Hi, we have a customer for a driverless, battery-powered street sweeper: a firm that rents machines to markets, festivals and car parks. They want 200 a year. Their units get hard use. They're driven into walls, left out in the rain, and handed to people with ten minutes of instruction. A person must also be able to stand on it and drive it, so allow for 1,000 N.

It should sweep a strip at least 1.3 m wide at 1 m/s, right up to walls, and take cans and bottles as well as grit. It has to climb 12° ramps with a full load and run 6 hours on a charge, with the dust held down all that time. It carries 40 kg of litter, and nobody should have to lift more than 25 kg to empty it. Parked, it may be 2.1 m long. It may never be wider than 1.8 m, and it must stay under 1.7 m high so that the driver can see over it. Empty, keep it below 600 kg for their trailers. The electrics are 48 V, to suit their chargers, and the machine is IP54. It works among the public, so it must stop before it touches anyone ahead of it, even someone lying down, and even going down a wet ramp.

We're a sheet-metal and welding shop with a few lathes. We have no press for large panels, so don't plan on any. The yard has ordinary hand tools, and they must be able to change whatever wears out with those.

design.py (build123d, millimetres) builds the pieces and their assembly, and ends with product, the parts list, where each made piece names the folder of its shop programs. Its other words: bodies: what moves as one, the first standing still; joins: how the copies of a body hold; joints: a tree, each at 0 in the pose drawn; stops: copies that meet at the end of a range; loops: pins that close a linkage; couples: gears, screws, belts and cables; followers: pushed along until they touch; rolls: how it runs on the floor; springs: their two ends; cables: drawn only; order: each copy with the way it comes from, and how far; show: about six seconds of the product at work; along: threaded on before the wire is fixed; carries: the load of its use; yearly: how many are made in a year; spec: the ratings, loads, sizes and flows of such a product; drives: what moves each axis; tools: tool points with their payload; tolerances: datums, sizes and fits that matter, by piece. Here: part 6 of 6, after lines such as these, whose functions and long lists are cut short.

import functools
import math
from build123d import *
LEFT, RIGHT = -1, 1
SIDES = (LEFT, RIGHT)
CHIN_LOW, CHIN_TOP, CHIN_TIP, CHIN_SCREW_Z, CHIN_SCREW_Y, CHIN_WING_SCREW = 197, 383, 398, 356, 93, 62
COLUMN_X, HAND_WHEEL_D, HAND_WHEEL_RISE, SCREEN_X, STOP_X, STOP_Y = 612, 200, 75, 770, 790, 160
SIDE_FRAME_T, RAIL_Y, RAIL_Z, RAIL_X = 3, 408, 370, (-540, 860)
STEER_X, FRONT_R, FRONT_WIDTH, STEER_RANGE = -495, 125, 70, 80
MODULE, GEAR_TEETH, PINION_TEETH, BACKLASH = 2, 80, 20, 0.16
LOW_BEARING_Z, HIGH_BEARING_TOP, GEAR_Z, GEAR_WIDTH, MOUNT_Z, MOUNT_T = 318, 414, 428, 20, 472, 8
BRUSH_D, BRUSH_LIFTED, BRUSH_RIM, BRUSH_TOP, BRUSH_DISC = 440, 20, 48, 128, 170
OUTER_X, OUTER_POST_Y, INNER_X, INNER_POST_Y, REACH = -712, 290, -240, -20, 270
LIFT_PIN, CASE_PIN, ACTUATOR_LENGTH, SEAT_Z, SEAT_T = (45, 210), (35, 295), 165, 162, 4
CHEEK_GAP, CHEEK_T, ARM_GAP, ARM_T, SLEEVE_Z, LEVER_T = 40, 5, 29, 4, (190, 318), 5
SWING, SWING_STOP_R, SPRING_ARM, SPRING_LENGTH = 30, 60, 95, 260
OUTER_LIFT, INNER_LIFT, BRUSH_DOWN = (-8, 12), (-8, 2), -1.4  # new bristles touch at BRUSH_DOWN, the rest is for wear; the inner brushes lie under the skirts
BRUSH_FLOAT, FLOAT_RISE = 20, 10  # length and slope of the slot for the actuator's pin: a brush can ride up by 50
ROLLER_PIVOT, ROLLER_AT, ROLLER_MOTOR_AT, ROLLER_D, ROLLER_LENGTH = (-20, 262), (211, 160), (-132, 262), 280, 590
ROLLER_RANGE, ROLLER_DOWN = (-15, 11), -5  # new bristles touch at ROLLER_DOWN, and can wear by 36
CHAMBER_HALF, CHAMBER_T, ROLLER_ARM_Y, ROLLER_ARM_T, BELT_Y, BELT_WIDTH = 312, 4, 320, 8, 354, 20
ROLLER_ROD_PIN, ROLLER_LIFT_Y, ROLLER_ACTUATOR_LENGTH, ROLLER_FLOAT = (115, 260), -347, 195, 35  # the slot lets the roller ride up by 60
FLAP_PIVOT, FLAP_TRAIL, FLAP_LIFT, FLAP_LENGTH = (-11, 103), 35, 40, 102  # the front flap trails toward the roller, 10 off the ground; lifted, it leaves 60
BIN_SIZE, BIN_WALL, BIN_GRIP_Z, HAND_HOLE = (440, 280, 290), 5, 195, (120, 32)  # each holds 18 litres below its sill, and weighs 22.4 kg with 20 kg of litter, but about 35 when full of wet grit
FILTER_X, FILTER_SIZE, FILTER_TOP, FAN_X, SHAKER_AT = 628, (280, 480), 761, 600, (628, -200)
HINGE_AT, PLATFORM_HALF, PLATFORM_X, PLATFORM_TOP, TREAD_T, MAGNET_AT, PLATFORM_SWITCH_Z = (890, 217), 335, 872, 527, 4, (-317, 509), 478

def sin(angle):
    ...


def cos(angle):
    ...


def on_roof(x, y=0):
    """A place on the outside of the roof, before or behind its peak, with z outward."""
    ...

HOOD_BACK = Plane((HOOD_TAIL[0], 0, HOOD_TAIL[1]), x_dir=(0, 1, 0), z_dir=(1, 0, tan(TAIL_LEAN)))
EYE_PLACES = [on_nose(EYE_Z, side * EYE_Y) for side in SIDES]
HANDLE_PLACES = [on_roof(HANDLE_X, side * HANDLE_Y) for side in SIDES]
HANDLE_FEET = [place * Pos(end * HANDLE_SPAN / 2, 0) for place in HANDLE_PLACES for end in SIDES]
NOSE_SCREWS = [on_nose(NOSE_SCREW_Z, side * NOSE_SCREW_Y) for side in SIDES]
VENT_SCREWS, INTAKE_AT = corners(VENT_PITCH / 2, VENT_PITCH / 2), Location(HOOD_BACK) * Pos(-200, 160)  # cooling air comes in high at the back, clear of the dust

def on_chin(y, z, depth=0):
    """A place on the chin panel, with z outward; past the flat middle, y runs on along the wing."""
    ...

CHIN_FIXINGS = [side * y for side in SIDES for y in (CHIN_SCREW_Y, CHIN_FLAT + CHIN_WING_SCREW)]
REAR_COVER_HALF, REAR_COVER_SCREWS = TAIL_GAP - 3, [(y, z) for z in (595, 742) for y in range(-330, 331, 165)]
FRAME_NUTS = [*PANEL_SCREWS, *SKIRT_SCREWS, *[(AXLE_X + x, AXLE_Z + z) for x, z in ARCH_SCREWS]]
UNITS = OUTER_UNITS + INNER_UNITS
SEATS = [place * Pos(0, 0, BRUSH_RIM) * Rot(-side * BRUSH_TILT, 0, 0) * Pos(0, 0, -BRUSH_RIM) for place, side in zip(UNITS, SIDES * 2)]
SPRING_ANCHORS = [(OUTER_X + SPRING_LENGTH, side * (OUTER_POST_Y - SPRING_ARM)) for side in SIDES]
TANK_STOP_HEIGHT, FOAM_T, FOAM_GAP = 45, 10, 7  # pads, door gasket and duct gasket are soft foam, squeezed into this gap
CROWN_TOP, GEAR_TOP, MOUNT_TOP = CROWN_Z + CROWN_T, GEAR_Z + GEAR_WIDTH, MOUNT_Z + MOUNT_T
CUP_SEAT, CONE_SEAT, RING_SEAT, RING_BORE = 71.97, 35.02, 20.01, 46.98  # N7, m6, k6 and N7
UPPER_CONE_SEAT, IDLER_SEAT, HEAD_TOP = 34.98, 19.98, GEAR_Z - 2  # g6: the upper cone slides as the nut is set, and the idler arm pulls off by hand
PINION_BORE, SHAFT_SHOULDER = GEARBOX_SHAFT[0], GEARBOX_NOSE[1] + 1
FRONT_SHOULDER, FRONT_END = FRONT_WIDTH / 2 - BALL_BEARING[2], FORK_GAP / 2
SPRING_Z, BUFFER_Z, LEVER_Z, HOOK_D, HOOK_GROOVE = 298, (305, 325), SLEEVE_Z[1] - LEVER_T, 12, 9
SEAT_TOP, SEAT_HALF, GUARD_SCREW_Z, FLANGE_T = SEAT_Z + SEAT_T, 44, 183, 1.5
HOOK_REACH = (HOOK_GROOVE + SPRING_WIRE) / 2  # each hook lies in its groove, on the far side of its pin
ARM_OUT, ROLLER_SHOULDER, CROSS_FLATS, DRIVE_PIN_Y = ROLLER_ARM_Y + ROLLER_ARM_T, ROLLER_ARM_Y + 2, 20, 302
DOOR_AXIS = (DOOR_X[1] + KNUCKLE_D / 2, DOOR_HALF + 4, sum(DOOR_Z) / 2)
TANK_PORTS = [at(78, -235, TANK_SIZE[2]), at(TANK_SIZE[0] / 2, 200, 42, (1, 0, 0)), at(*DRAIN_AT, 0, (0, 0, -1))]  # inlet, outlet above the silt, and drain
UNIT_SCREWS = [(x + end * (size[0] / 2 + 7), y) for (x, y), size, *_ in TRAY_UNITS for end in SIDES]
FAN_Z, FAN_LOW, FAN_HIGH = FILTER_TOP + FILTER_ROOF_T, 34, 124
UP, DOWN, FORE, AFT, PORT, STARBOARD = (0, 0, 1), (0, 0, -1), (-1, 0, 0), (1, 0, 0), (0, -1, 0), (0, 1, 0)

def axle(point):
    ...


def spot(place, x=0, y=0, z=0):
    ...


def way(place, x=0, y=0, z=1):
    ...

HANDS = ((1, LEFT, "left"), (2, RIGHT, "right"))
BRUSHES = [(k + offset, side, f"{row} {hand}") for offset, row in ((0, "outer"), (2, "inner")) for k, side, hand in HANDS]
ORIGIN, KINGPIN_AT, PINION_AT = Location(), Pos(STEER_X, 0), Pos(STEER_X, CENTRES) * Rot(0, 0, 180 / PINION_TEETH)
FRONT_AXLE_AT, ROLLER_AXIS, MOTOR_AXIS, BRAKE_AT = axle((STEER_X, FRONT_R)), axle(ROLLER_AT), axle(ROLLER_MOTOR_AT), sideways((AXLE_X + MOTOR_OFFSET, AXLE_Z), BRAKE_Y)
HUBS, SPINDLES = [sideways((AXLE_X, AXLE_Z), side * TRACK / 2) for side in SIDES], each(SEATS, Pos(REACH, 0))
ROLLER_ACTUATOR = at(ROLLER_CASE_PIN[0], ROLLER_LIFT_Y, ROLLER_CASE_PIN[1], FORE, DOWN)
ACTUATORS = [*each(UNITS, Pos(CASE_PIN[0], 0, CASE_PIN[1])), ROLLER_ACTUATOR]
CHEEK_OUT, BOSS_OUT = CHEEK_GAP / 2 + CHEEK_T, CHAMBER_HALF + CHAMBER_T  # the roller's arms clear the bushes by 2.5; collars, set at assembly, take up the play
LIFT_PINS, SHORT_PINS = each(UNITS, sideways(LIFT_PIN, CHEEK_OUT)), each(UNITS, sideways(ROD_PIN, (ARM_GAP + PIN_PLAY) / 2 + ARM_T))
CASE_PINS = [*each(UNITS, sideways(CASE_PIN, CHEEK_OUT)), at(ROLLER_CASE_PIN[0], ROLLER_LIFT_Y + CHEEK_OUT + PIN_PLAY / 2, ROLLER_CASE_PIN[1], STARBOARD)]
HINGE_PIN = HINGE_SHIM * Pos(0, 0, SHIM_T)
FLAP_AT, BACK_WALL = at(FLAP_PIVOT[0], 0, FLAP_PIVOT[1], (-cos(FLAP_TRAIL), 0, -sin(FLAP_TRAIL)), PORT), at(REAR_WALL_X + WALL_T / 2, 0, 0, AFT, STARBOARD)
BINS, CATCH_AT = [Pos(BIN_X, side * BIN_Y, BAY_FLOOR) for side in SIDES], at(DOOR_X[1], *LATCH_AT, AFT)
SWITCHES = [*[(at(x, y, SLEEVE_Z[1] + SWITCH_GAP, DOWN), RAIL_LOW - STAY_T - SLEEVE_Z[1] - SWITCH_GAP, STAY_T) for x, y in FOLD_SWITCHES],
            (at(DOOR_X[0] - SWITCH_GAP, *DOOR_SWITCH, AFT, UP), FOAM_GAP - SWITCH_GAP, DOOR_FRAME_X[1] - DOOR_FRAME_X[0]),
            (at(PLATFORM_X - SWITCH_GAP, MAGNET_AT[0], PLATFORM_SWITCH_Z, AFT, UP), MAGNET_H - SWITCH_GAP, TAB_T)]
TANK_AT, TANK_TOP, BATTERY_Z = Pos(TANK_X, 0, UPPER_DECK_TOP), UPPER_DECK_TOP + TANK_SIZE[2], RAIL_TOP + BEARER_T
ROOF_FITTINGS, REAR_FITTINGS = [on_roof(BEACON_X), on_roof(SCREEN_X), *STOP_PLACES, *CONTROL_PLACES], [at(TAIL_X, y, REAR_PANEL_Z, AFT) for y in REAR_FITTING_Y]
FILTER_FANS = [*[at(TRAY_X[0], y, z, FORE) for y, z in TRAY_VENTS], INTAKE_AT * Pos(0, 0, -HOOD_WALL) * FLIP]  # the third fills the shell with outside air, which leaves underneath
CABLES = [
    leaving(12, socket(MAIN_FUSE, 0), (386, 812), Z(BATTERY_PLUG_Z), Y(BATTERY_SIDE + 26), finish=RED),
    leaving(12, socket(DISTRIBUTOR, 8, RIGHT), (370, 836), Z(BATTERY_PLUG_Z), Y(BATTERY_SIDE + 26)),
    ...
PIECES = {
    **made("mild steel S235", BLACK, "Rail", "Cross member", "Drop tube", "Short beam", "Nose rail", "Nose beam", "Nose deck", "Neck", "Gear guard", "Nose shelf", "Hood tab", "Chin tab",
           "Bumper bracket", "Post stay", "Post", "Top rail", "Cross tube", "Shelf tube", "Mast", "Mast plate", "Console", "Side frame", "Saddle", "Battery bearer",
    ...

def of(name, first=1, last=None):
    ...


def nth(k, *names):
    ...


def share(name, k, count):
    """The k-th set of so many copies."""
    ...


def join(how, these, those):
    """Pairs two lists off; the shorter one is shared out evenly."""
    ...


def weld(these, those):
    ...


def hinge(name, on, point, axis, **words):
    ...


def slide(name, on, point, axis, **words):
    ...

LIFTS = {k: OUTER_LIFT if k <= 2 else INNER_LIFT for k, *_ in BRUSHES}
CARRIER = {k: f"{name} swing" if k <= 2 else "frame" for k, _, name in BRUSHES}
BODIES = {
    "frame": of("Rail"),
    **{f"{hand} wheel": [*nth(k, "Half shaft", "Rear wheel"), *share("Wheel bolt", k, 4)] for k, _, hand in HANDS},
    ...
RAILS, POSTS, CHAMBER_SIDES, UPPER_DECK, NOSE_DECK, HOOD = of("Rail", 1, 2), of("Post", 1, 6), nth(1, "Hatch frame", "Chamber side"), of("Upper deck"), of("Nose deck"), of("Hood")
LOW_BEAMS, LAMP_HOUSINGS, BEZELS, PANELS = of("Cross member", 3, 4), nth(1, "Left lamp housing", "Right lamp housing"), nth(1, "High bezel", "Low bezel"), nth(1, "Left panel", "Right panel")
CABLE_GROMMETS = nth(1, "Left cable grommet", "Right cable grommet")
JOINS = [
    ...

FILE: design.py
    *join("weld", POSTS, ["Shelf tube-1", "Shelf tube-2", "Cross tube-6"] * 2), *weld(of("Cross tube", 5), ["Post-2", "Post-5", *of("Actuator lug", 1, 2)]),
    *weld(of("Mast"), ["Cross tube-2", "Mast plate-1"]), *weld(of("Console"), of("Cross tube", 3, 4)),
    *[pair for tubes in (RAILS, of("Top rail", 1, 2), of("Drop tube", 1, 4), POSTS[::3], POSTS[2::3]) for pair in join("weld", tubes, of("Side frame", 1, 2))], *weld(of("Neck"), of("Side frame", 1, 2)),
    *join("weld", of("Saddle", 1, 2), of("Short beam", 1, 2)), *weld(of("Battery bearer", 1, 2), of("Cross member", 1, 2)),
    *weld(CHAMBER_SIDES, [*of("Cross member", 2, 3), *nth(1, "Chamber roof", "Chamber back", "Bulkhead")]), *join("weld", of("Pivot boss", 1, 2), CHAMBER_SIDES),
    *weld(of("Inner cheek", 1, 2), of("Short beam", 3)), *weld(UPPER_DECK, [*of("Cross tube", 5, 6), *of("Bulkhead"), *of("Filter wall", 1, 2), *nth(1, "Magnet tab", "Door frame"), *of("Tank stop", 1, 4)]),
    *weld(of("Filter wall"), of("Filter wall", 2)), *weld(of("Filter roof"), of("Filter wall", 1, 2) + of("Filter stop", 1, 4)), *join("weld", of("Filter lug", 1, 2), of("Filter wall", 1, 2)),
    *weld(of("Tail bracket", 1, 2), ["Cross member-4", "Rear bumper-1"]), *weld(of("Hatch frame"), of("Hatch tab", 1, 3)), *weld(of("Bulkhead"), of("Splitter") + of("Spout", 1, 2)),
    *weld(of("Bin bay"), [*LOW_BEAMS, *UPPER_DECK, *nth(1, "Bulkhead", "Bin guide", "Door frame")]), *weld(of("Door frame"), ["Cross member-4", "Hinge pad-1"]),
    *weld(of("Rain sill"), [*POSTS[2::3], *of("Side frame", 1, 2), *of("Tail frame")]), *weld(of("Tail frame"), UPPER_DECK),
    *weld(of("Scanner bridge"), of("Bumper bracket", 1, 2)), *weld(of("Aerial shelf"), of("Mast")),

    *weld(of("Fork crown"), of("Fork leg", 1, 2) + of("Stop peg")), *weld(of("Exhaust duct"), of("Duct grille")), *weld(of("Platform"), of("Platform rib", 1, 2)),
    *weld(of("Tray"), of("Tray end", 1, 2) + of("Tray foot", 1, 2) + of("Tray cover")), *weld(of("Tray cover"), of("Tray end", 1, 2)),
    *join("weld", of("Swing cheek", 1, 4), of("Swing sleeve", 1, 2)), *join("weld", of("Swing cheek", 1, 4), of("Swing lever", 1, 2)),
    *join("weld", of("Swing lever", 1, 2), of("Swing sleeve", 1, 2)), *join("weld", of("Spring pin", 1, 2), of("Swing lever", 1, 2)),
    *[pair for k, *_ in BRUSHES for pair in weld(nth(k, "Front arm plate", "Rear arm plate"), nth(k, "Arm boss", "Motor seat"))],

    *join("press", of("Bearing cup", 1, 2) + of("Lip seal", 1, 2), of("Steering head")), ["Bearing cone-1", "Kingpin-1", "press"], ["Encoder magnet-1", "Kingpin-1", "glue"],
    *join("press", of("Outer ring", 1, 2), of("Front wheel")), *join("press", of("Outer ring", 3, 4), of("Bearing housing", 1, 2)),
    *join("press", of("Inner ring", 1, 2), of("Front axle")), *join("press", ["Inner ring-4", "Drive pin-1"], of("Roller shaft")), *join("press", of("Buffer", 1, 4), of("Stop post", 1, 4)),
    *join("press", of("Large bush", 1, 4), of("Swing sleeve", 1, 2)), *join("press", of("Large bush", 5, 6), of("Pivot boss", 1, 2)), *join("press", of("Small bush", 1, 8), of("Arm boss", 1, 4)),
    *join("snap", of("Clip", 1, 14), of("Long pin", 1, 9) + of("Short pin", 1, 4) + of("Hinge pin")), *join("clamp", of("Clamp collar", 1, 2), of("Cross shaft")),
    ["Pilot bush-1", "Steering mount-1", "press"], ["Flap bush-1", "Chamber side-1", "press"], ["Column seal-1", "Hood-1", "press"], *join("press", of("Shaker bush", 1, 8), of("Filter roof")),
    *join("press", of("Front bumper cap", 1, 2), of("Front bumper")), *join("press", of("Rear bumper cap", 1, 2), of("Rear bumper")),
    # Clinch nuts, studs and standoffs are locked by the sheet that flows into their groove, and rivet nuts are upset behind the wall
    *join("press", of("Standoff", 1, 4) + of("Unit nut", 1, len(UNIT_SCREWS)), of("Tray")), *join("press", of("Stud", 1, 8), nth(1, "Left quarter", "Right quarter")),
    *join("press", of("Frame nut", 1, 2 * len(FRAME_NUTS)), of("Side frame", 1, 2)), *join("press", of("Deck nut", 1, 4), UPPER_DECK), *join("press", of("Guard nut", 1, 4), of("Motor seat", 1, 2)),
    *join("press", of("Column stud", 1, 4), of("Console")), *join("crimp", of("Tray nut", 1, 4), of("Shelf tube", 1, 2)), *join("crimp", of("Nozzle nut", 1, 2), of("Front bumper")),
    *join("press", of("Tail nut", 1, len(REAR_COVER_SCREWS)), of("Tail frame")), *join("press", of("Vent nut", 1, 16), of("Tray end", 1, 2)),
    *join("press", of("Lid nut", 1, 8), of("Tray cover")), *join("press", of("Door stud", 1, 3), of("Bin door")), *join("press", of("Shaker stud", 1, 4), of("Beater")),
    *join("press", of("Tank fitting", 1, 3) + nth(1, "Overflow elbow", "Level sender", "Tank plug"), of("Tank")),
    *join("press", of("Brush grommet", 1, 2) + of("Bumper grommet", 1, 2), NOSE_DECK), *join("press", of("Deck grommet", 1, 2) + of("Hose grommet"), UPPER_DECK),
    *join("press", of("Sonar", 1, 8), [*of("Skirt", 1, 2), "Neck-1", "Rear cover-1"]), *join("press", nth(1, "Neck grommet", "Turret grommet"), nth(1, "Neck", "Turret")),

    # Gaskets, strips, cameras, recorder and speakers sit on adhesive tape, and the duct on sealant; each is cut off to be changed
    *join("glue", nth(1, "Bin gasket", "Duct gasket", "Lid gasket", "Exhaust duct", "Safety edge"), nth(1, "Door frame", "Duct grille", "Tray cover", "Fan", "Front bumper")),
    *join("glue", of("Tank pad", 1, 4), of("Tank stop", 1, 4)), *join("glue", CABLE_GROMMETS, of("Tray")), *join("glue", nth(1, "Sill gasket", "Cover gasket"), nth(1, "Rain sill", "Tail frame")),
    *join("glue", [*LAMP_HOUSINGS, *BEZELS, *nth(1, "Recorder", "Left light strip", "Right light strip")], HOOD), *join("glue", of("Lens", 1, 2), LAMP_HOUSINGS),
    *join("glue", of("Depth camera", 1, 2), BEZELS), *join("glue", of("Speaker", 1, 2), PANELS), *join("glue", of("Arch cap", 1, 2), of("Arch cover", 1, 2)),
]


def actuator_joints(name, carrier, place, stroke=(-25, 25)):
    return [hinge(f"{name} actuator", carrier, spot(place), way(place, 0, 1, 0)),
            slide(f"{name} rod", f"{name} actuator", spot(place, 100), way(place, 1, 0, 0), range=list(stroke))]


def float_joint(name, carrier, point, along, pin, length):
    """An actuator's pin in its slots."""
    return {**slide(f"{name} float", carrier, point, along, about=pin, range={"slide": [0, length], "turn": [-15, 15]}), "type": "turn-slide"}


JOINTS = [
    *[hinge(f"{hand} wheel", "frame", spot(HUBS[k - 1]), PORT) for k, _, hand in HANDS],
    hinge("steering", "frame", spot(KINGPIN_AT, z=RAIL_Z), UP, range=[-STEER_RANGE, STEER_RANGE]),  # the peg meets its buffers 2.5 degrees further on
    hinge("front wheel", "steering", spot(FRONT_AXLE_AT), PORT),
    hinge("steering motor", "frame", spot(PINION_AT, z=MOUNT_TOP), UP),
    *[hinge(f"{name} swing", "frame", spot(UNITS[k - 1], z=sum(SLEEVE_Z) / 2), (0, 0, -side), range=[0, SWING]) for k, side, name in BRUSHES[:2]],
    # An actuator only pulls: a brush hangs on it, set to its bristles' wear by its motor's current, and rides up in its slot where the ground rises
    *[hinge(f"{name} lift", CARRIER[k], spot(UNITS[k - 1], LIFT_PIN[0], 0, LIFT_PIN[1]), (side, 0, 0), range=list(LIFTS[k])) for k, side, name in BRUSHES],
    *[hinge(f"{name} brush", f"{name} lift", spot(SPINDLES[k - 1], z=SEAT_TOP), way(SPINDLES[k - 1], z=side)) for k, side, name in BRUSHES],
    *[joint for k, _, name in BRUSHES for joint in actuator_joints(name, CARRIER[k], ACTUATORS[k - 1])],
    *[float_joint(name, f"{name} lift", spot(ACTUATORS[k - 1], ACTUATOR_LENGTH), way(UNITS[k - 1], cos(FLOAT_RISE), 0, sin(FLOAT_RISE)), way(ACTUATORS[k - 1], 0, 1, 0), BRUSH_FLOAT)
      for k, _, name in BRUSHES],
    hinge("roller lift", "frame", spot(axle(ROLLER_PIVOT)), PORT, range=list(ROLLER_RANGE)),
    hinge("roller", "roller lift", spot(ROLLER_AXIS), STARBOARD),
    hinge("roller motor", "roller lift", spot(MOTOR_AXIS, z=ROLLER_ARM_Y), STARBOARD),
    float_joint("roller", "frame", spot(ROLLER_ACTUATOR), UP, way(ROLLER_ACTUATOR, 0, 1, 0), ROLLER_FLOAT),
    *actuator_joints("roller", "roller float", ROLLER_ACTUATOR, (-30, 45)),
    hinge("flap", "frame", spot(FLAP_AT), PORT, range=[0, FLAP_LIFT]),  # lifted for a moment where the low camera has seen coarse litter
    hinge("fan", "frame", (FAN_X, 0, FAN_Z + FAN_HIGH), UP),
    hinge("hand wheel", "frame", spot(on_roof(COLUMN_X)), way(on_roof(COLUMN_X)), holds_by=["Column-1", "Column shaft-1"]),
    hinge("platform", "frame", spot(axle(HINGE_AT)), STARBOARD, range=[0, 90], holds_by=["Friction washer-2", "Platform-1"]),
    hinge("door", "frame", DOOR_AXIS, UP, range=[0, 120], after={"platform": 90, "catch": 90}),
    hinge("catch", "door", spot(CATCH_AT), AFT, range=[0, 90], holds_by=["Latch-1", "Latch handle-1"], after={"platform": 90}),
    *[slide(f"{hand} bin", "frame", spot(BINS[k - 1]), AFT, range=[0, BIN_SIZE[0]], comes_out=True, lifts_off=True, after={"platform": 90, "catch": 90, "door": 100}) for k, _, hand in HANDS],
]


def drive(joint, fixed, moving, k, rated, peak, speed, brake=False, other=None):
    return {"joint": joint, "by": [f"{fixed}-{other or k}", f"{moving}-{k}"], "rated": rated, "peak": peak, "speed": speed, "brake": brake}


DRIVES = [
    # One motor and one brake serve both wheels through the differential; each wheel is listed with its half
    # Laden, at 580 kg, a slope of 12 degrees takes 95 N m a wheel, and 113 with a driver
    *[drive(f"{hand} wheel", "Transaxle", "Half shaft", k, 125, 240, 385, True, 1) for k, _, hand in HANDS],
    drive("steering", "Steering motor", "Steering motor shaft", 1, 90, 200, 60),
    # The actuators have no brake: their screws lock themselves
    *[drive(f"{name} lift", "Actuator", "Actuator rod", k, 42, 60, 4, True) for k, _, name in BRUSHES],
    *[drive(f"{name} brush", "Brush motor", "Brush motor shaft", k, 7, 14, 660) for k, _, name in BRUSHES],
    drive("roller lift", "Roller actuator", "Roller actuator rod", 1, 67, 95, 2.5, True),
    drive("roller", "Roller motor", "Roller motor shaft", 1, 11, 25, 4000),
    drive("flap", "Flap motor", "Flap motor shaft", 1, 6, 10, 90),
    drive("fan", "Fan", "Impeller", 1, 0.4, 0.8, 17400),
]


# ---------------------------------------------------------------- Order of assembly; screws into steel take medium thread lock
SERVICE_WAY = (630, 230, 880)


def put(copies, source=None, travel=60):
    return {"put": copies, **({"from": list(source), "travel": travel} if source else {})}


def lead_in(copies, *moves):
    return {"put": copies, "path": [list(move) for move in moves]}


def from_sides(copies, travel=60, ways=(PORT, STARBOARD)):
    half = len(copies) // 2
    return [put(copies[:half], ways[0], travel), put(copies[half:], ways[1], travel)]


def along_axes(copies, places, travel=60, sense=1):
    return [put([copy], way(place, z=sense), travel) for copy, place in zip(copies, places)]


def from_inside(copies, place, travel, side):
    """Through the opening for a side panel, then along a place's axis from below."""
    x, y, z = spot(place, z=-travel)
    return lead_in(copies, way(place, z=-travel), (SERVICE_WAY[0] - x, side * SERVICE_WAY[1] - y, 0), (0, 0, SERVICE_WAY[2] - z), (-30, 0, 0), (0, side * 400, 0))


def group(name, *steps):
    return {"group": name, "steps": list(steps)}


def pinned(pin, clip, place):
    return [put([pin], way(place), 60), put(of("Clip", clip), way(place, -1, 0, 0), 16)]


def arm_steps(k):
    seat = SEATS[k - 1]
    ends, flanges, down = (way(UNITS[k - 1], 0, -1, 0), way(UNITS[k - 1], 0, 1, 0)), (way(seat, 0, -1, 0), way(seat, 0, 1, 0)), way(seat, z=-1)
    return [put(of("Arm boss", k)), put(of("Front arm plate", k), FORE, 20), put(of("Rear arm plate", k), AFT, 20), put(of("Motor seat", k), down), *from_sides(share("Small bush", k, 2), 20, ends),
            *from_sides(share("Guard nut", k, 2), 20, flanges[::-1]) * (k <= 2), put(nth(k, "Brush motor", "Brush motor shaft"), way(seat), 200), put(share("Brush motor screw", k, 4), down),
            group(f"brush {k}", put(of("Side brush", k)), put(of("Brush hub", k), way(seat)), *[put(share(name, k, 3), way(seat)) for name in ("Brush washer", "Brush screw")]),
            put([f"@brush {k}"], down), *[put([copy], down, 130) for copy in nth(k, "End washer", "End screw")],
            put(nth(k, "Actuator", "Actuator rod"), UP, 100), *pinned(f"Short pin-{k}", k + 9, SHORT_PINS[k - 1]),
            *[put(of("Motor guard", k), way(seat, 1, 0, 0), 120), *from_sides(share("Guard screw", k, 2), 20, flanges)] * (k <= 2)]


def hang_steps(k, source):
    return [group(f"arm {k}", *arm_steps(k)), put([f"@arm {k}"], source, 350), *pinned(f"Long pin-{k}", k, LIFT_PINS[k - 1]), *pinned(f"Long pin-{k + 4}", k + 4, CASE_PINS[k - 1])]


def outer_unit_steps(k):
    ends = way(UNITS[k - 1], 0, -1, 0), way(UNITS[k - 1], 0, 1, 0)
    return [group(f"outer unit {k}", put(of("Swing sleeve", k)), *from_sides(share("Swing cheek", k, 2), 20, ends), put(of("Swing lever", k), UP), put(of("Spring pin", k), DOWN),
                  *from_sides(share("Large bush", k, 2), 30, (UP, DOWN)), *hang_steps(k, way(UNITS[k - 1], 1, 0, 0))), put([f"@outer unit {k}"], DOWN, 350)]


def roller_arm_steps(k, arm, outside, inside):
    return [put(of(arm)), put(of("Bearing housing", k), outside), put(share("Housing screw", k, 3), outside), put(nth(k + 2, "Inner ring", "Outer ring"), inside)]


def lamp_steps(k):
    place = EYE_PLACES[k - 1]
    return [group(f"headlamp {k}", put([LAMP_HOUSINGS[k - 1]]), put(of("Lamp", k), way(place)), put(of("Lamp nut", k), way(place, z=-1)), put(of("Lens", k), way(place))),
            put([f"@headlamp {k}"], way(place, z=-1), 100)]


def switch_steps(k, *nut_path):
    """A guard switch goes through its plate from the face's side, and takes its second nut from behind."""
    place = SWITCHES[k - 1][0]
    return [group(f"switch {k}", put(of("Guard switch", k)), put(of("Switch nut", 2 * k - 1), way(place), 20)), put([f"@switch {k}"], way(place), 100), lead_in(of("Switch nut", 2 * k), *nut_path)]


WELDING = [
    put(RAILS), put(of("Cross member", 1, 2), UP, 100), put(of("Drop tube", 1, 4), DOWN), put(LOW_BEAMS, DOWN, 100), put(of("Short beam", 1, 3), DOWN, 250), put(of("Nose rail", 1, 2), UP, 100),
    put(of("Nose beam"), FORE), put(NOSE_DECK, UP), put(of("Neck") + of("Gear guard"), UP), put(of("Gear guard", 2), UP, 100), put(of("Nose shelf"), UP), put(of("Hood tab", 1, 2), UP),
    put([*of("Chin tab", 1, 4), *of("Bumper bracket", 1, 2), *of("Saddle", 1, 2), *of("Inner cheek", 1, 2)], DOWN, 250), put(of("Front bumper"), FORE), put(of("Post stay", 1, 2), DOWN, 200), put(of("Scanner bridge"), DOWN),
    group("bulkhead", put(of("Bulkhead")), put(of("Splitter"), FORE), put(of("Spout", 1, 2), AFT)), group("bin bay", put(of("Bin bay")), put(of("Bin guide"), UP, 350)),
    put(CHAMBER_SIDES, DOWN, 450), *[put([copy], DOWN, 550) for copy in nth(1, "Chamber roof", "Chamber back")], put(["@bulkhead"], AFT, 550), put(["@bin bay"], AFT, 500),
    group("door frame", put(of("Door frame")), put(of("Hinge pad"), AFT)), put(["@door frame"], AFT), put(of("Hatch tab", 1, 3), DOWN, 300), *from_sides(of("Pivot boss", 1, 2), 150),
    put(of("Battery bearer", 1, 2) + POSTS, UP, 200), put(of("Cross tube", 5), UP, 500), put(of("Actuator lug", 1, 2), DOWN, 500),
    group("upper deck", put(UPPER_DECK), put(of("Deck nut", 1, 4), DOWN, 20)), put(["@upper deck"], UP, 500),
    *[group(f"filter wall {k}", put(of("Filter wall", k)), put(of("Filter lug", k), (0, -side, 0))) for k, side, _ in HANDS],
    put(["Cross tube-6", *of("Shelf tube", 1, 2), *of("Tank stop", 1, 4)], UP, 450), put(["@filter wall 1"], UP, 450), put(["@filter wall 2"], UP, 450),
    group("filter roof", put(of("Filter roof")), put(of("Filter stop", 1, 4), DOWN)), put(["@filter roof"], UP, 300), put(of("Top rail", 1, 2), UP), put(of("Cross tube", 1, 4), UP),
    group("console", put(of("Console")), put(of("Column stud", 1, 4), way(on_roof(COLUMN_X)))), put(["Mast-1", "@console"], UP), put(of("Mast plate"), UP),
    put(of("Tail bracket", 1, 2) + of("Magnet tab"), AFT), put(of("Rear bumper"), AFT),
    group("tail frame", put(of("Tail frame")), put(of("Tail nut", 1, len(REAR_COVER_SCREWS)), FORE, 20)), put(["@tail frame"], AFT), put(of("Rain sill"), UP), put(of("Aerial shelf"), FORE),
    *[group(f"{hand} frame", put(of("Side frame", k)), put(share("Frame nut", k, len(FRAME_NUTS)), (0, -side, 0), 20)) for k, side, hand in HANDS], *from_sides(["@left frame", "@right frame"], 100),
    put(of("Tray nut", 1, 4), UP, 30), put(of("Nozzle nut", 1, 2), DOWN, 30), *from_sides(of("Front bumper cap", 1, 2)), *from_sides(of("Rear bumper cap", 1, 2)),
    put([*of("Brush grommet", 1, 2), *of("Bumper grommet", 1, 2), *of("Deck grommet", 1, 2), *of("Hose grommet")], UP, 30),
]
RUNNING_GEAR = [
    group("axle", put(of("Transaxle") + of("Half shaft", 1, 2)), put(of("Brake"), STARBOARD, 200), put(of("Brake screw", 1, 3), STARBOARD, 200)), put(["@axle"], DOWN, 250), put(of("Pad screw", 1, 4), DOWN, 150),
    *from_sides(of("Rear wheel", 1, 2), 200), *from_sides(of("Wheel bolt", 1, 8), 150),
    *[step for k, side, _ in HANDS for step in switch_steps(k, (0, 0, 30), (-30, -side * 50, 0), (0, 0, -300))],
    put(of("Stop post", 1, 4) + of("Spring post", 1, 2), DOWN, 350), put(of("Post screw", 1, 6), UP, 150), put(of("Buffer", 1, 4), DOWN, 300),
    group("head", put(of("Steering head")), put(nth(1, "Bearing cone", "Bearing cup"), DOWN), put(nth(2, "Bearing cone", "Bearing cup"), UP), *from_sides(of("Lip seal", 1, 2), 60, (DOWN, UP))),
    put(["@head"], UP, 250), put(of("Head screw", 1, 4), UP), put(of("Kingpin"), DOWN, 500), put(of("Gear key"), AFT, 15), put(of("Steering gear"), UP, 120), put(of("Kingpin nut"), UP), put(of("Pillar", 1, 4), UP, 120),
    group("steering drive", put(of("Steering mount")), put(of("Pilot bush"), DOWN), put(nth(1, "Steering motor", "Steering motor shaft"), UP, 100), put(of("Gearbox screw", 1, 4), DOWN), put(of("Steering pinion"), DOWN),
          put(of("Set screw"), way(PINION_AT, -1, 0, 0), 80)),
    put(["@steering drive"], UP, 100), put(of("Pillar screw", 1, 4), UP, 100), put(nth(1, "Encoder", "Encoder magnet"), UP), put(of("Encoder screw", 1, 2), UP),
    group("fork", put(of("Fork crown")), put(of("Fork leg", 1, 2), DOWN), put(of("Stop peg"), UP)), put(["@fork"], DOWN, 300), put(of("Crown screw", 1, 4), DOWN, 200),
    group("front wheel", put(of("Front wheel")), put(of("Front axle"), PORT, 100), *from_sides(nth(1, "Inner ring", "Outer ring") + nth(2, "Inner ring", "Outer ring")), *from_sides(of("Axle spacer", 1, 2)),
          put(nth(1, "Front brake", "Front brake hub"), STARBOARD), put(of("Brake hub screw", 1, 4), PORT)),
    put(["@front wheel"], DOWN, 250), *from_sides(of("Axle screw", 1, 2)), put(of("Front brake screw", 1, 4), STARBOARD),
]
SWEEPING_GEAR = [
    *from_sides(of("Large bush", 5, 6), 150), lead_in(of("Clamp collar", 1, 2), (-45, 0, 0), (0, 0, -250)), put(of("Cross shaft"), PORT, 800),
    group("roller", put(of("Roller brush")), put(of("Roller shaft"), STARBOARD, 700), put(of("Drive pin"), AFT), put(of("Roller collar"), PORT)), put(["@roller"], DOWN, 320),
    lead_in(of("Hatch"), (0, -40, 0), (0, 0, -320)), put(of("Hatch screw", 1, 3), PORT, 30),
    group("front flap", put(of("Flap blade")), *[put(copies, way(FLAP_AT, z=-1)) for copies in (of("Front flap"), of("Clamp strip", 1, 2))], put(of("Flap screw", 1, 4), way(FLAP_AT), 30)),
    put(of("Flap bush"), STARBOARD, 20), put(["@front flap"], way(FLAP_AT, 0, -1, 0), 150),
    put(of("Flap") + of("Side flap", 1, 2), DOWN, 150), put(of("Clamp strip", 3, 6), DOWN, 150), put(of("Flap screw", 5, 8), AFT, 30), *from_sides(of("Flap screw", 9, 12), 30),
    group("idler arm", *roller_arm_steps(1, "Idler arm", PORT, STARBOARD)), lead_in(["@idler arm"], (0, -25, 0), (0, 0, -320)),
    group("drive arm", *roller_arm_steps(2, "Drive arm", STARBOARD, PORT), put(nth(1, "Roller motor", "Roller motor shaft"), PORT), put(of("Roller motor screw", 1, 4), STARBOARD),
          put(of("Small pulley"), STARBOARD), put(of("Set screw", 2), FORE), put(of("Cover spacer", 1, 2), STARBOARD)), lead_in(["@drive arm"], (0, 50, 0), (0, 0, -340)),
    *from_sides(of("Wide washer", 5, 6), 30), *from_sides(of("Shaft screw", 5, 6), 40), put(of("Pulley key"), AFT, 20), put(of("Large pulley"), STARBOARD, 120),
    put(of("End washer", 5), STARBOARD), put(of("End screw", 5), STARBOARD),
    {"put": of("Belt"), "in_place": "wound"},  # it is slipped over the pulleys, and the motor drawn back in its slots
    lead_in(of("Belt cover"), (0, 48, 0), (0, 0, -62), (0, 200, 0)), put(of("Belt cover screw", 1, 2), STARBOARD, 30),
    lead_in(nth(1, "Roller actuator", "Roller actuator rod"), (0, 0, -30), (0, -16, 0), (0, 0, -420)), lead_in(of("Long pin", 9), (0, 60, 0), (-60, 0, 0), (0, 0, 600)), put(of("Clip", 9), FORE, 40),
    put(of("Jam nut"), DOWN, 250), put(of("Shoulder screw"), PORT, 50),
    put(nth(1, "Flap motor", "Flap motor shaft"), PORT, 150), put(of("Flap motor screw", 1, 2), PORT), put(of("Flap pivot screw"), STARBOARD),
    *[lead_in([copy], (0, -side * 12, 0), way(FLAP_AT, 0, 0, -4), way(FLAP_AT, 0, -130, 0)) for k, side, _ in HANDS for copy in nth(k, "Flap washer", "Flap pivot nut")],
    *hang_steps(3, DOWN), *hang_steps(4, DOWN),
    put(of("Swing post", 1, 2), DOWN, 400), put(of("Wide washer", 1, 2), UP), put(of("Shaft screw", 1, 2), UP), *outer_unit_steps(1), *outer_unit_steps(2),
    put(of("Wide washer", 3, 4), DOWN, 200), put(of("Shaft screw", 3, 4), DOWN, 200), put(of("Swing spring", 1, 2), DOWN, 300), put(of("Nozzle", 1, 2), DOWN, 15), put(of("Safety edge"), FORE),
]
TRAY_COPIES = [*nth(1, "Computer", "Router", "Inertial unit", "Safety relay", "Sensor converter", "Actuator converter", "Distributor", "Precharge unit", "Main fuse", "Traction controller"), *of("Contactor", 1, 2), *of("Servo driver", 1, 2)]
FITTING_OUT = [
    put(of("Shaker bush", 1, 4), UP), group("beater", put(of("Beater")), put(of("Shaker stud", 1, 4), DOWN)),
    *[lead_in(copies, (0, 0, -270), (550, 0, 0)) for copies in (of("Shaker bush", 5, 8), ["@beater"])], lead_in(of("Shaker"), (0, 0, 20), (0, -500, 0)), put(of("Shaker nut", 1, 4), UP),
    *[lead_in(copies, (0, 0, -220), (550, 0, 0)) for copies in (of("Filter"), of("Filter bar"), of("Filter screw", 1, 2))],
    group("fan", put(of("Exhaust duct")), put(of("Duct grille"), AFT), put(of("Duct gasket"), AFT), put(nth(1, "Fan", "Impeller"), FORE)),
    lead_in(["@fan"], (0, 0, 5), (-200, 0, 0), (0, 800, 0)), put(of("Fan screw", 1, 3), UP, 190), put(of("Tank pad", 1, 4), UP),
    group("tank", put(of("Tank")), put(of("Tank fitting"), UP), put(of("Tank fitting", 2), AFT), put(of("Tank fitting", 3), DOWN), put(of("Level sender"), UP, 330)),
    lead_in(["@tank"], (0, 0, TANK_STOP_HEIGHT + 2), (0, -800, 0)), put(nth(1, "Overflow elbow", "Tank plug"), UP, 150),
    put(nth(1, "Pump", "Strainer"), UP, 200), put(of("Pump screw", 1, 2) + of("Strainer screw", 1, 2), UP),
    put(of("Tie rod", 1, 2), UP, 450), put(of("Tie nut", 1, 2), UP, 400), put(of("Lock nut", 2, 3), DOWN, 25), put(of("Tank bar"), UP, 200), put(of("Lock nut", 4, 5), UP),
    put(of("Battery"), UP, 700), put(of("Battery screw", 1, 4), UP),
    *[group(f"tray end {k}", put(of("Tray end", k)), put(share("Vent nut", k, 8), inside, 20)) for k, inside in ((1, AFT), (2, FORE))],

    group("electronics", put(of("Tray")), *from_sides(["@tray end 1", "@tray end 2"], 20, (FORE, AFT)), put(of("Tray foot", 1, 2), DOWN), put(of("Tray cover"), UP),
          put(of("Standoff", 1, 4) + of("Lid nut", 1, 8) + of("Unit nut", 1, len(UNIT_SCREWS)), DOWN, 20), *from_sides(CABLE_GROMMETS), put(of("Lid gasket"), UP),
          *from_sides(of("Filter fan", 1, 2) + of("Outlet filter", 1, 2), 60, (FORE, AFT)), *from_sides(of("Vent screw", 1, 16), 60, (FORE, AFT)),
          put(TRAY_COPIES + of("Output board"), UP, 150), put(of("Unit screw", 1, len(UNIT_SCREWS)) + of("Board screw", 1, 4), UP, 150)),
    lead_in(["@electronics"], (0, 0, 10), (-650, 0, 0)), lead_in(of("Tray screw", 1, 2), (0, 0, 30), (-150, 0, 0)), put(of("Tray screw", 3, 4), UP, 200),
    lead_in(of("Tray lid"), (0, 0, 5), (0, -800, 0)), put(of("Lid screw", 1, 8), UP),
    put(of("Neck grommet") + of("Sonar", 5, 6), FORE, 100), put(of("Scanner"), FORE, 100), put(of("Scanner screw", 1, 2), DOWN), put(of("Scanner", 2), DOWN, 100), put(of("Low scanner screw", 1, 2), UP),
    put(of("Aerial"), UP), put(of("Aerial nut"), DOWN), put(of("Turret"), UP, 220), put(of("Turret grommet"), AFT, 20), put(of("Lidar"), UP), put(of("Lidar screw", 1, 4), DOWN, 200),
    group("rear cover", put(of("Rear cover")), put(nth(1, "Water inlet", "Charge socket", "Main switch") + of("Sonar", 7, 8), AFT), put(of("Panel nut", 7, 9), FORE)),
    put(nth(1, "Cover gasket", "Sill gasket"), AFT), put(["@rear cover"], AFT, 100), put(of("Cover screw", 1, len(REAR_COVER_SCREWS)), AFT),
    *switch_steps(4, (-75, 0, 0), (0, 0, -450)), *switch_steps(3, (-45, 0, 0), (0, 0, -300)), put(of("Bin gasket"), AFT, 120), put(of("Bin body", 1, 2), AFT, 550),
    group("door", put(of("Bin door")), put(of("Door stud", 1, 3), FORE), put(nth(1, "Door hinge", "Door hinge wing"), AFT), put(of("Door nut", 1, 3), AFT)),
    put(["@door"], AFT, 120), put(of("Door screw", 1, 3), AFT), put(nth(1, "Latch", "Latch handle"), AFT, 100),
    lead_in(of("Latch nut"), (-25, 0, 0), (0, -30, 50), (-200, 0, 0), (0, -150, 0)), *[lead_in([copy], (-45, 0, 0), (0, -30, 50), (-200, 0, 0), (0, -150, 0)) for copy in nth(1, "Latch cam", "Catch screw")],
    put(of("Magnet"), AFT), group("platform", put(of("Platform")), put(of("Platform rib", 1, 2), AFT)), put(["@platform"], AFT, 100), put(of("Hinge shim"), STARBOARD), *pinned("Hinge pin-1", 14, HINGE_PIN),
    put(of("Friction washer", 1, 2), AFT), put(of("Hinge screw"), PORT, 40), *[put([copy], STARBOARD, 30) for copy in nth(1, "Disc spring", "Hinge washer", "Lock nut")],
]
SHELL = [
    group("hood", put(HOOD), *lamp_steps(1), *lamp_steps(2), put(BEZELS + of("Recorder"), HOOD_BACK.z_dir, 100), put(of("Depth camera", 1, 2), AFT),
          *from_sides(nth(1, "Left light strip", "Right light strip")), *along_axes(nth(1, "Beacon", "Screen") + of("Stop button", 1, 2) + nth(1, "Reset button", "Drive lever"), ROOF_FITTINGS),
          *along_axes(of("Panel nut", 1, 6), ROOF_FITTINGS, sense=-1),
          put(of("Filter fan", 3), way(FILTER_FANS[2])), put(of("Intake screw", 1, 4), way(INTAKE_AT)), put(of("Intake nut", 1, 4), way(FILTER_FANS[2]))),
    put(["@hood"], UP, 1000), *along_axes(of("Nose screw", 1, 2), NOSE_SCREWS), *along_axes(of("Handle foot", 1, 4), HANDLE_FEET), *along_axes(of("Grab handle", 1, 2), HANDLE_PLACES),
    *[from_inside([screw], foot, 45, side) for screw, foot, side in zip(of("Handle screw", 1, 4), HANDLE_FEET, sorted(SIDES * 2))],
    from_inside(nth(1, "Column", "Column shaft"), on_roof(COLUMN_X), 100, RIGHT), from_inside(of("Column nut", 1, 4), on_roof(COLUMN_X), 110, RIGHT),
    *along_axes(["Column seal-1", "Hand wheel-1", "End washer-6", "End screw-6"], [on_roof(COLUMN_X)] * 4),
    put(of("Chin"), FORE, 150), *along_axes(of("Chin screw", 1, 4), [on_chin(y, CHIN_SCREW_Z) for y in CHIN_FIXINGS]),
    *from_sides(of("Skirt", 1, 2)), *from_sides(of("Skirt screw", 1, 12)), *from_sides(of("Sonar", 1, 4)),
    *[group(f"{hand} quarter", put(of(f"{hand.title()} quarter")), put(share("Stud", k, 4), (0, side, 0)), *[put(of("Drain cock"), AFT), put(of("Panel nut", 10), FORE)] * (side == RIGHT)) for k, side, hand in HANDS],
    *from_sides(["@left quarter", "@right quarter"], 120),
    *[lead_in(share("Stud nut", 2 * k - 1, 2), (0, -15 * side, 0), (0, 0, -320)) for k, side, _ in HANDS],
    *[lead_in(share("Stud nut", 2 * k, 2), (0, -45 * side, 0), (-250, 0, 0), (0, 150 * side, 0)) for k, side, _ in HANDS],
    *from_sides(of("Arch cover", 1, 2)), *from_sides(of("Arch screw", 1, 6)), *from_sides(of("Arch cap", 1, 2)),
    *[group(f"{hand} panel", put([PANELS[k - 1]]), put(of("Speaker", k), (0, -side, 0))) for k, side, hand in HANDS],
    *from_sides(["@left panel", "@right panel"], 100), *from_sides(of("Panel washer", 1, 16)), *from_sides(of("Panel screw", 1, 16)),
]


def sweeping(turns):
    return {**{f"{name} brush": 360 * turns for *_, name in BRUSHES}, "roller": 900 * turns, "fan": 1800 * turns}


RAISED = {**{f"{name} lift": LIFTS[k][1] for k, _, name in BRUSHES}, "roller lift": ROLLER_RANGE[1]}
LOWERED = {**{f"{name} lift": BRUSH_DOWN for *_, name in BRUSHES}, "roller lift": ROLLER_DOWN}


def seats(*places, fits=(), general="ISO 2768-mK"):
    """Bearing seats, each a diameter and a height, are held within a hundredth of the size drawn, and other fits within two."""
    return {"general": general, "features": [{"at": [-d / 2, 0, z], "size": [-limit, limit], "ra": ra} for faces, limit, ra in ((places, 0.01, 0.8), (fits, 0.02, 1.6)) for d, z in faces]}


def bores(*places, general="ISO 2768-mK"):
    """Bores for bushes and shafts, each a diameter and a height, to about H8."""
    return {"general": general, "features": [{"at": [0, d / 2, z], "size": [0, 0.03], "ra": 1.6} for d, z in places]}


FINE = "ISO 2768-fH"
TOLERANCES = {
    "Steering head": seats((CUP_SEAT, LOW_BEARING_Z + 9), (CUP_SEAT, HIGH_BEARING_TOP - 9)),
    "Kingpin": seats((CONE_SEAT, LOW_BEARING_Z + 9), (UPPER_CONE_SEAT, HIGH_BEARING_TOP - 9), fits=[(29.97, GEAR_Z), (15.97, MOUNT_Z)]),
    "Front axle": seats(*[(RING_SEAT, side * (FRONT_SHOULDER + 7)) for side in SIDES]),
    "Roller shaft": seats((IDLER_SEAT, -ROLLER_SHOULDER - 7), (RING_SEAT, ROLLER_SHOULDER + 7), fits=[(17.97, BELT_Y)]),
    "Bearing housing": seats((RING_BORE, 0)),
    "Cross shaft": seats(fits=[(24.9, side * (BOSS_OUT - 10)) for side in SIDES]),
    "Swing post": seats(fits=[(24.9, sum(SLEEVE_Z) / 2)], general=FINE),
    **{name: seats(fits=[(9.95, -5)], general=FINE) for name in ("Long pin", "Short pin", "Hinge pin")},
    "Swing sleeve": bores((28, 10), general=FINE),
    "Arm boss": bores((12, 10)), "Pivot boss": bores((28, 10)), "Brush hub": bores((16, BRUSH_TOP)), "Steering gear": bores((30, GEAR_Z)), "Steering pinion": bores((PINION_BORE, GEAR_Z + 5)),
}


product = {
    "name": "Autonomous street sweeper",
    "yearly": 200,
    "pieces": PIECES,
    "bodies": BODIES,
    "joins": JOINS,
    "joints": JOINTS,
    "stops": [*[{"joint": f"{name} swing", "at": angle, "between": nth(k, "Swing lever", "Buffer")} for k, _, name in BRUSHES[:2] for angle in (0, SWING)],
              {"joint": "platform", "at": 0, "between": ["Platform-1", "Magnet-1"]}, {"joint": "platform", "at": 90, "between": ["Platform-1", "Rear bumper-1"]},
              {"joint": "door", "at": 0, "between": ["Bin door-1", "Bin gasket-1"]}, *[{"joint": f"{hand} bin", "at": 0, "between": [f"Bin body-{k}", "Bulkhead-1"]} for k, _, hand in HANDS]],
    "loops": [*[{"between": [f"{name} rod", f"{name} float"], "at": spot(place, ACTUATOR_LENGTH), "axis": way(place, 0, 1, 0)} for (*_, name), place in zip(BRUSHES, ACTUATORS)],
              {"between": ["roller rod", "roller lift"], "at": spot(ROLLER_ACTUATOR, ROLLER_ACTUATOR_LENGTH), "axis": way(ROLLER_ACTUATOR, 0, 1, 0)}],
    "followers": [*[{"joint": f"{name} float.slide", "between": nth(k, "Short pin", "Front arm plate"), "toward": -1} for k, _, name in BRUSHES],
                  {"joint": "roller float.slide", "between": ["Long pin-9", "Actuator lug-1"], "toward": -1}],
    "couples": [{"follows": "steering motor", "drive": "steering", "ratio": -GEAR_TEETH / PINION_TEETH, "between": ["Steering pinion-1", "Steering gear-1"]},
                {"follows": "roller motor", "drive": "roller", "between": ["Small pulley-1", "Large pulley-1"], "belt": "Belt-1"}],
    "springs": [{"copy": f"Swing spring-{k}", "from": [f"{name} swing", [OUTER_X - HOOK_REACH, y, SPRING_Z]], "to": ["frame", [x + HOOK_REACH, y, SPRING_Z]]}
                for (k, _, name), (x, y) in zip(BRUSHES, SPRING_ANCHORS)],
    "tolerances": TOLERANCES,
    "cables": CABLES,
    "rolls": {"along": list(FORE), "wheels": [["left wheel", "Rear wheel-1"], ["right wheel", "Rear wheel-2"], ["front wheel", "Front wheel-1"]]},
    "drives": DRIVES,
    "tools": [{"on": f"Bin body-{k}", "at": spot(BINS[k - 1], 0, 40, BIN_WALL), "payload_kg": 20} for k, *_ in HANDS],  # 40 kg in all
    "carries": [{"on": of("Bin body", 1, 2), "newtons": 400}],
    "order": WELDING + RUNNING_GEAR + SWEEPING_GEAR + FITTING_OUT + SHELL,
    "show": [{"move": {**RAISED, "steering": 45, "flap": FLAP_LIFT}, "seconds": 1}, {"move": {**LOWERED, "steering": 0, "flap": 0}, "seconds": 1}, {"light": True, "seconds": 0.3},
             {"move": {**sweeping(4), "roll": 2200}, "seconds": 2.7, "steady": True}, {"move": {**sweeping(5), "steering": -45, "outer left swing": 20}, "seconds": 1}],
    "spec": {"size": [1860, 1560, None], "grams": 480000, "volts": 48, "ip": 54, "run_hours": 6, "loads": [{"joint": "platform", "newtons": 1000}],  # a standing driver
             "flows": [{"of": "water", "bar": 0.1, "in": spot(TANK_AT * TANK_PORTS[0], z=14), "out": spot(TANK_AT * TANK_PORTS[1], z=14), "bore": 6}]},
}
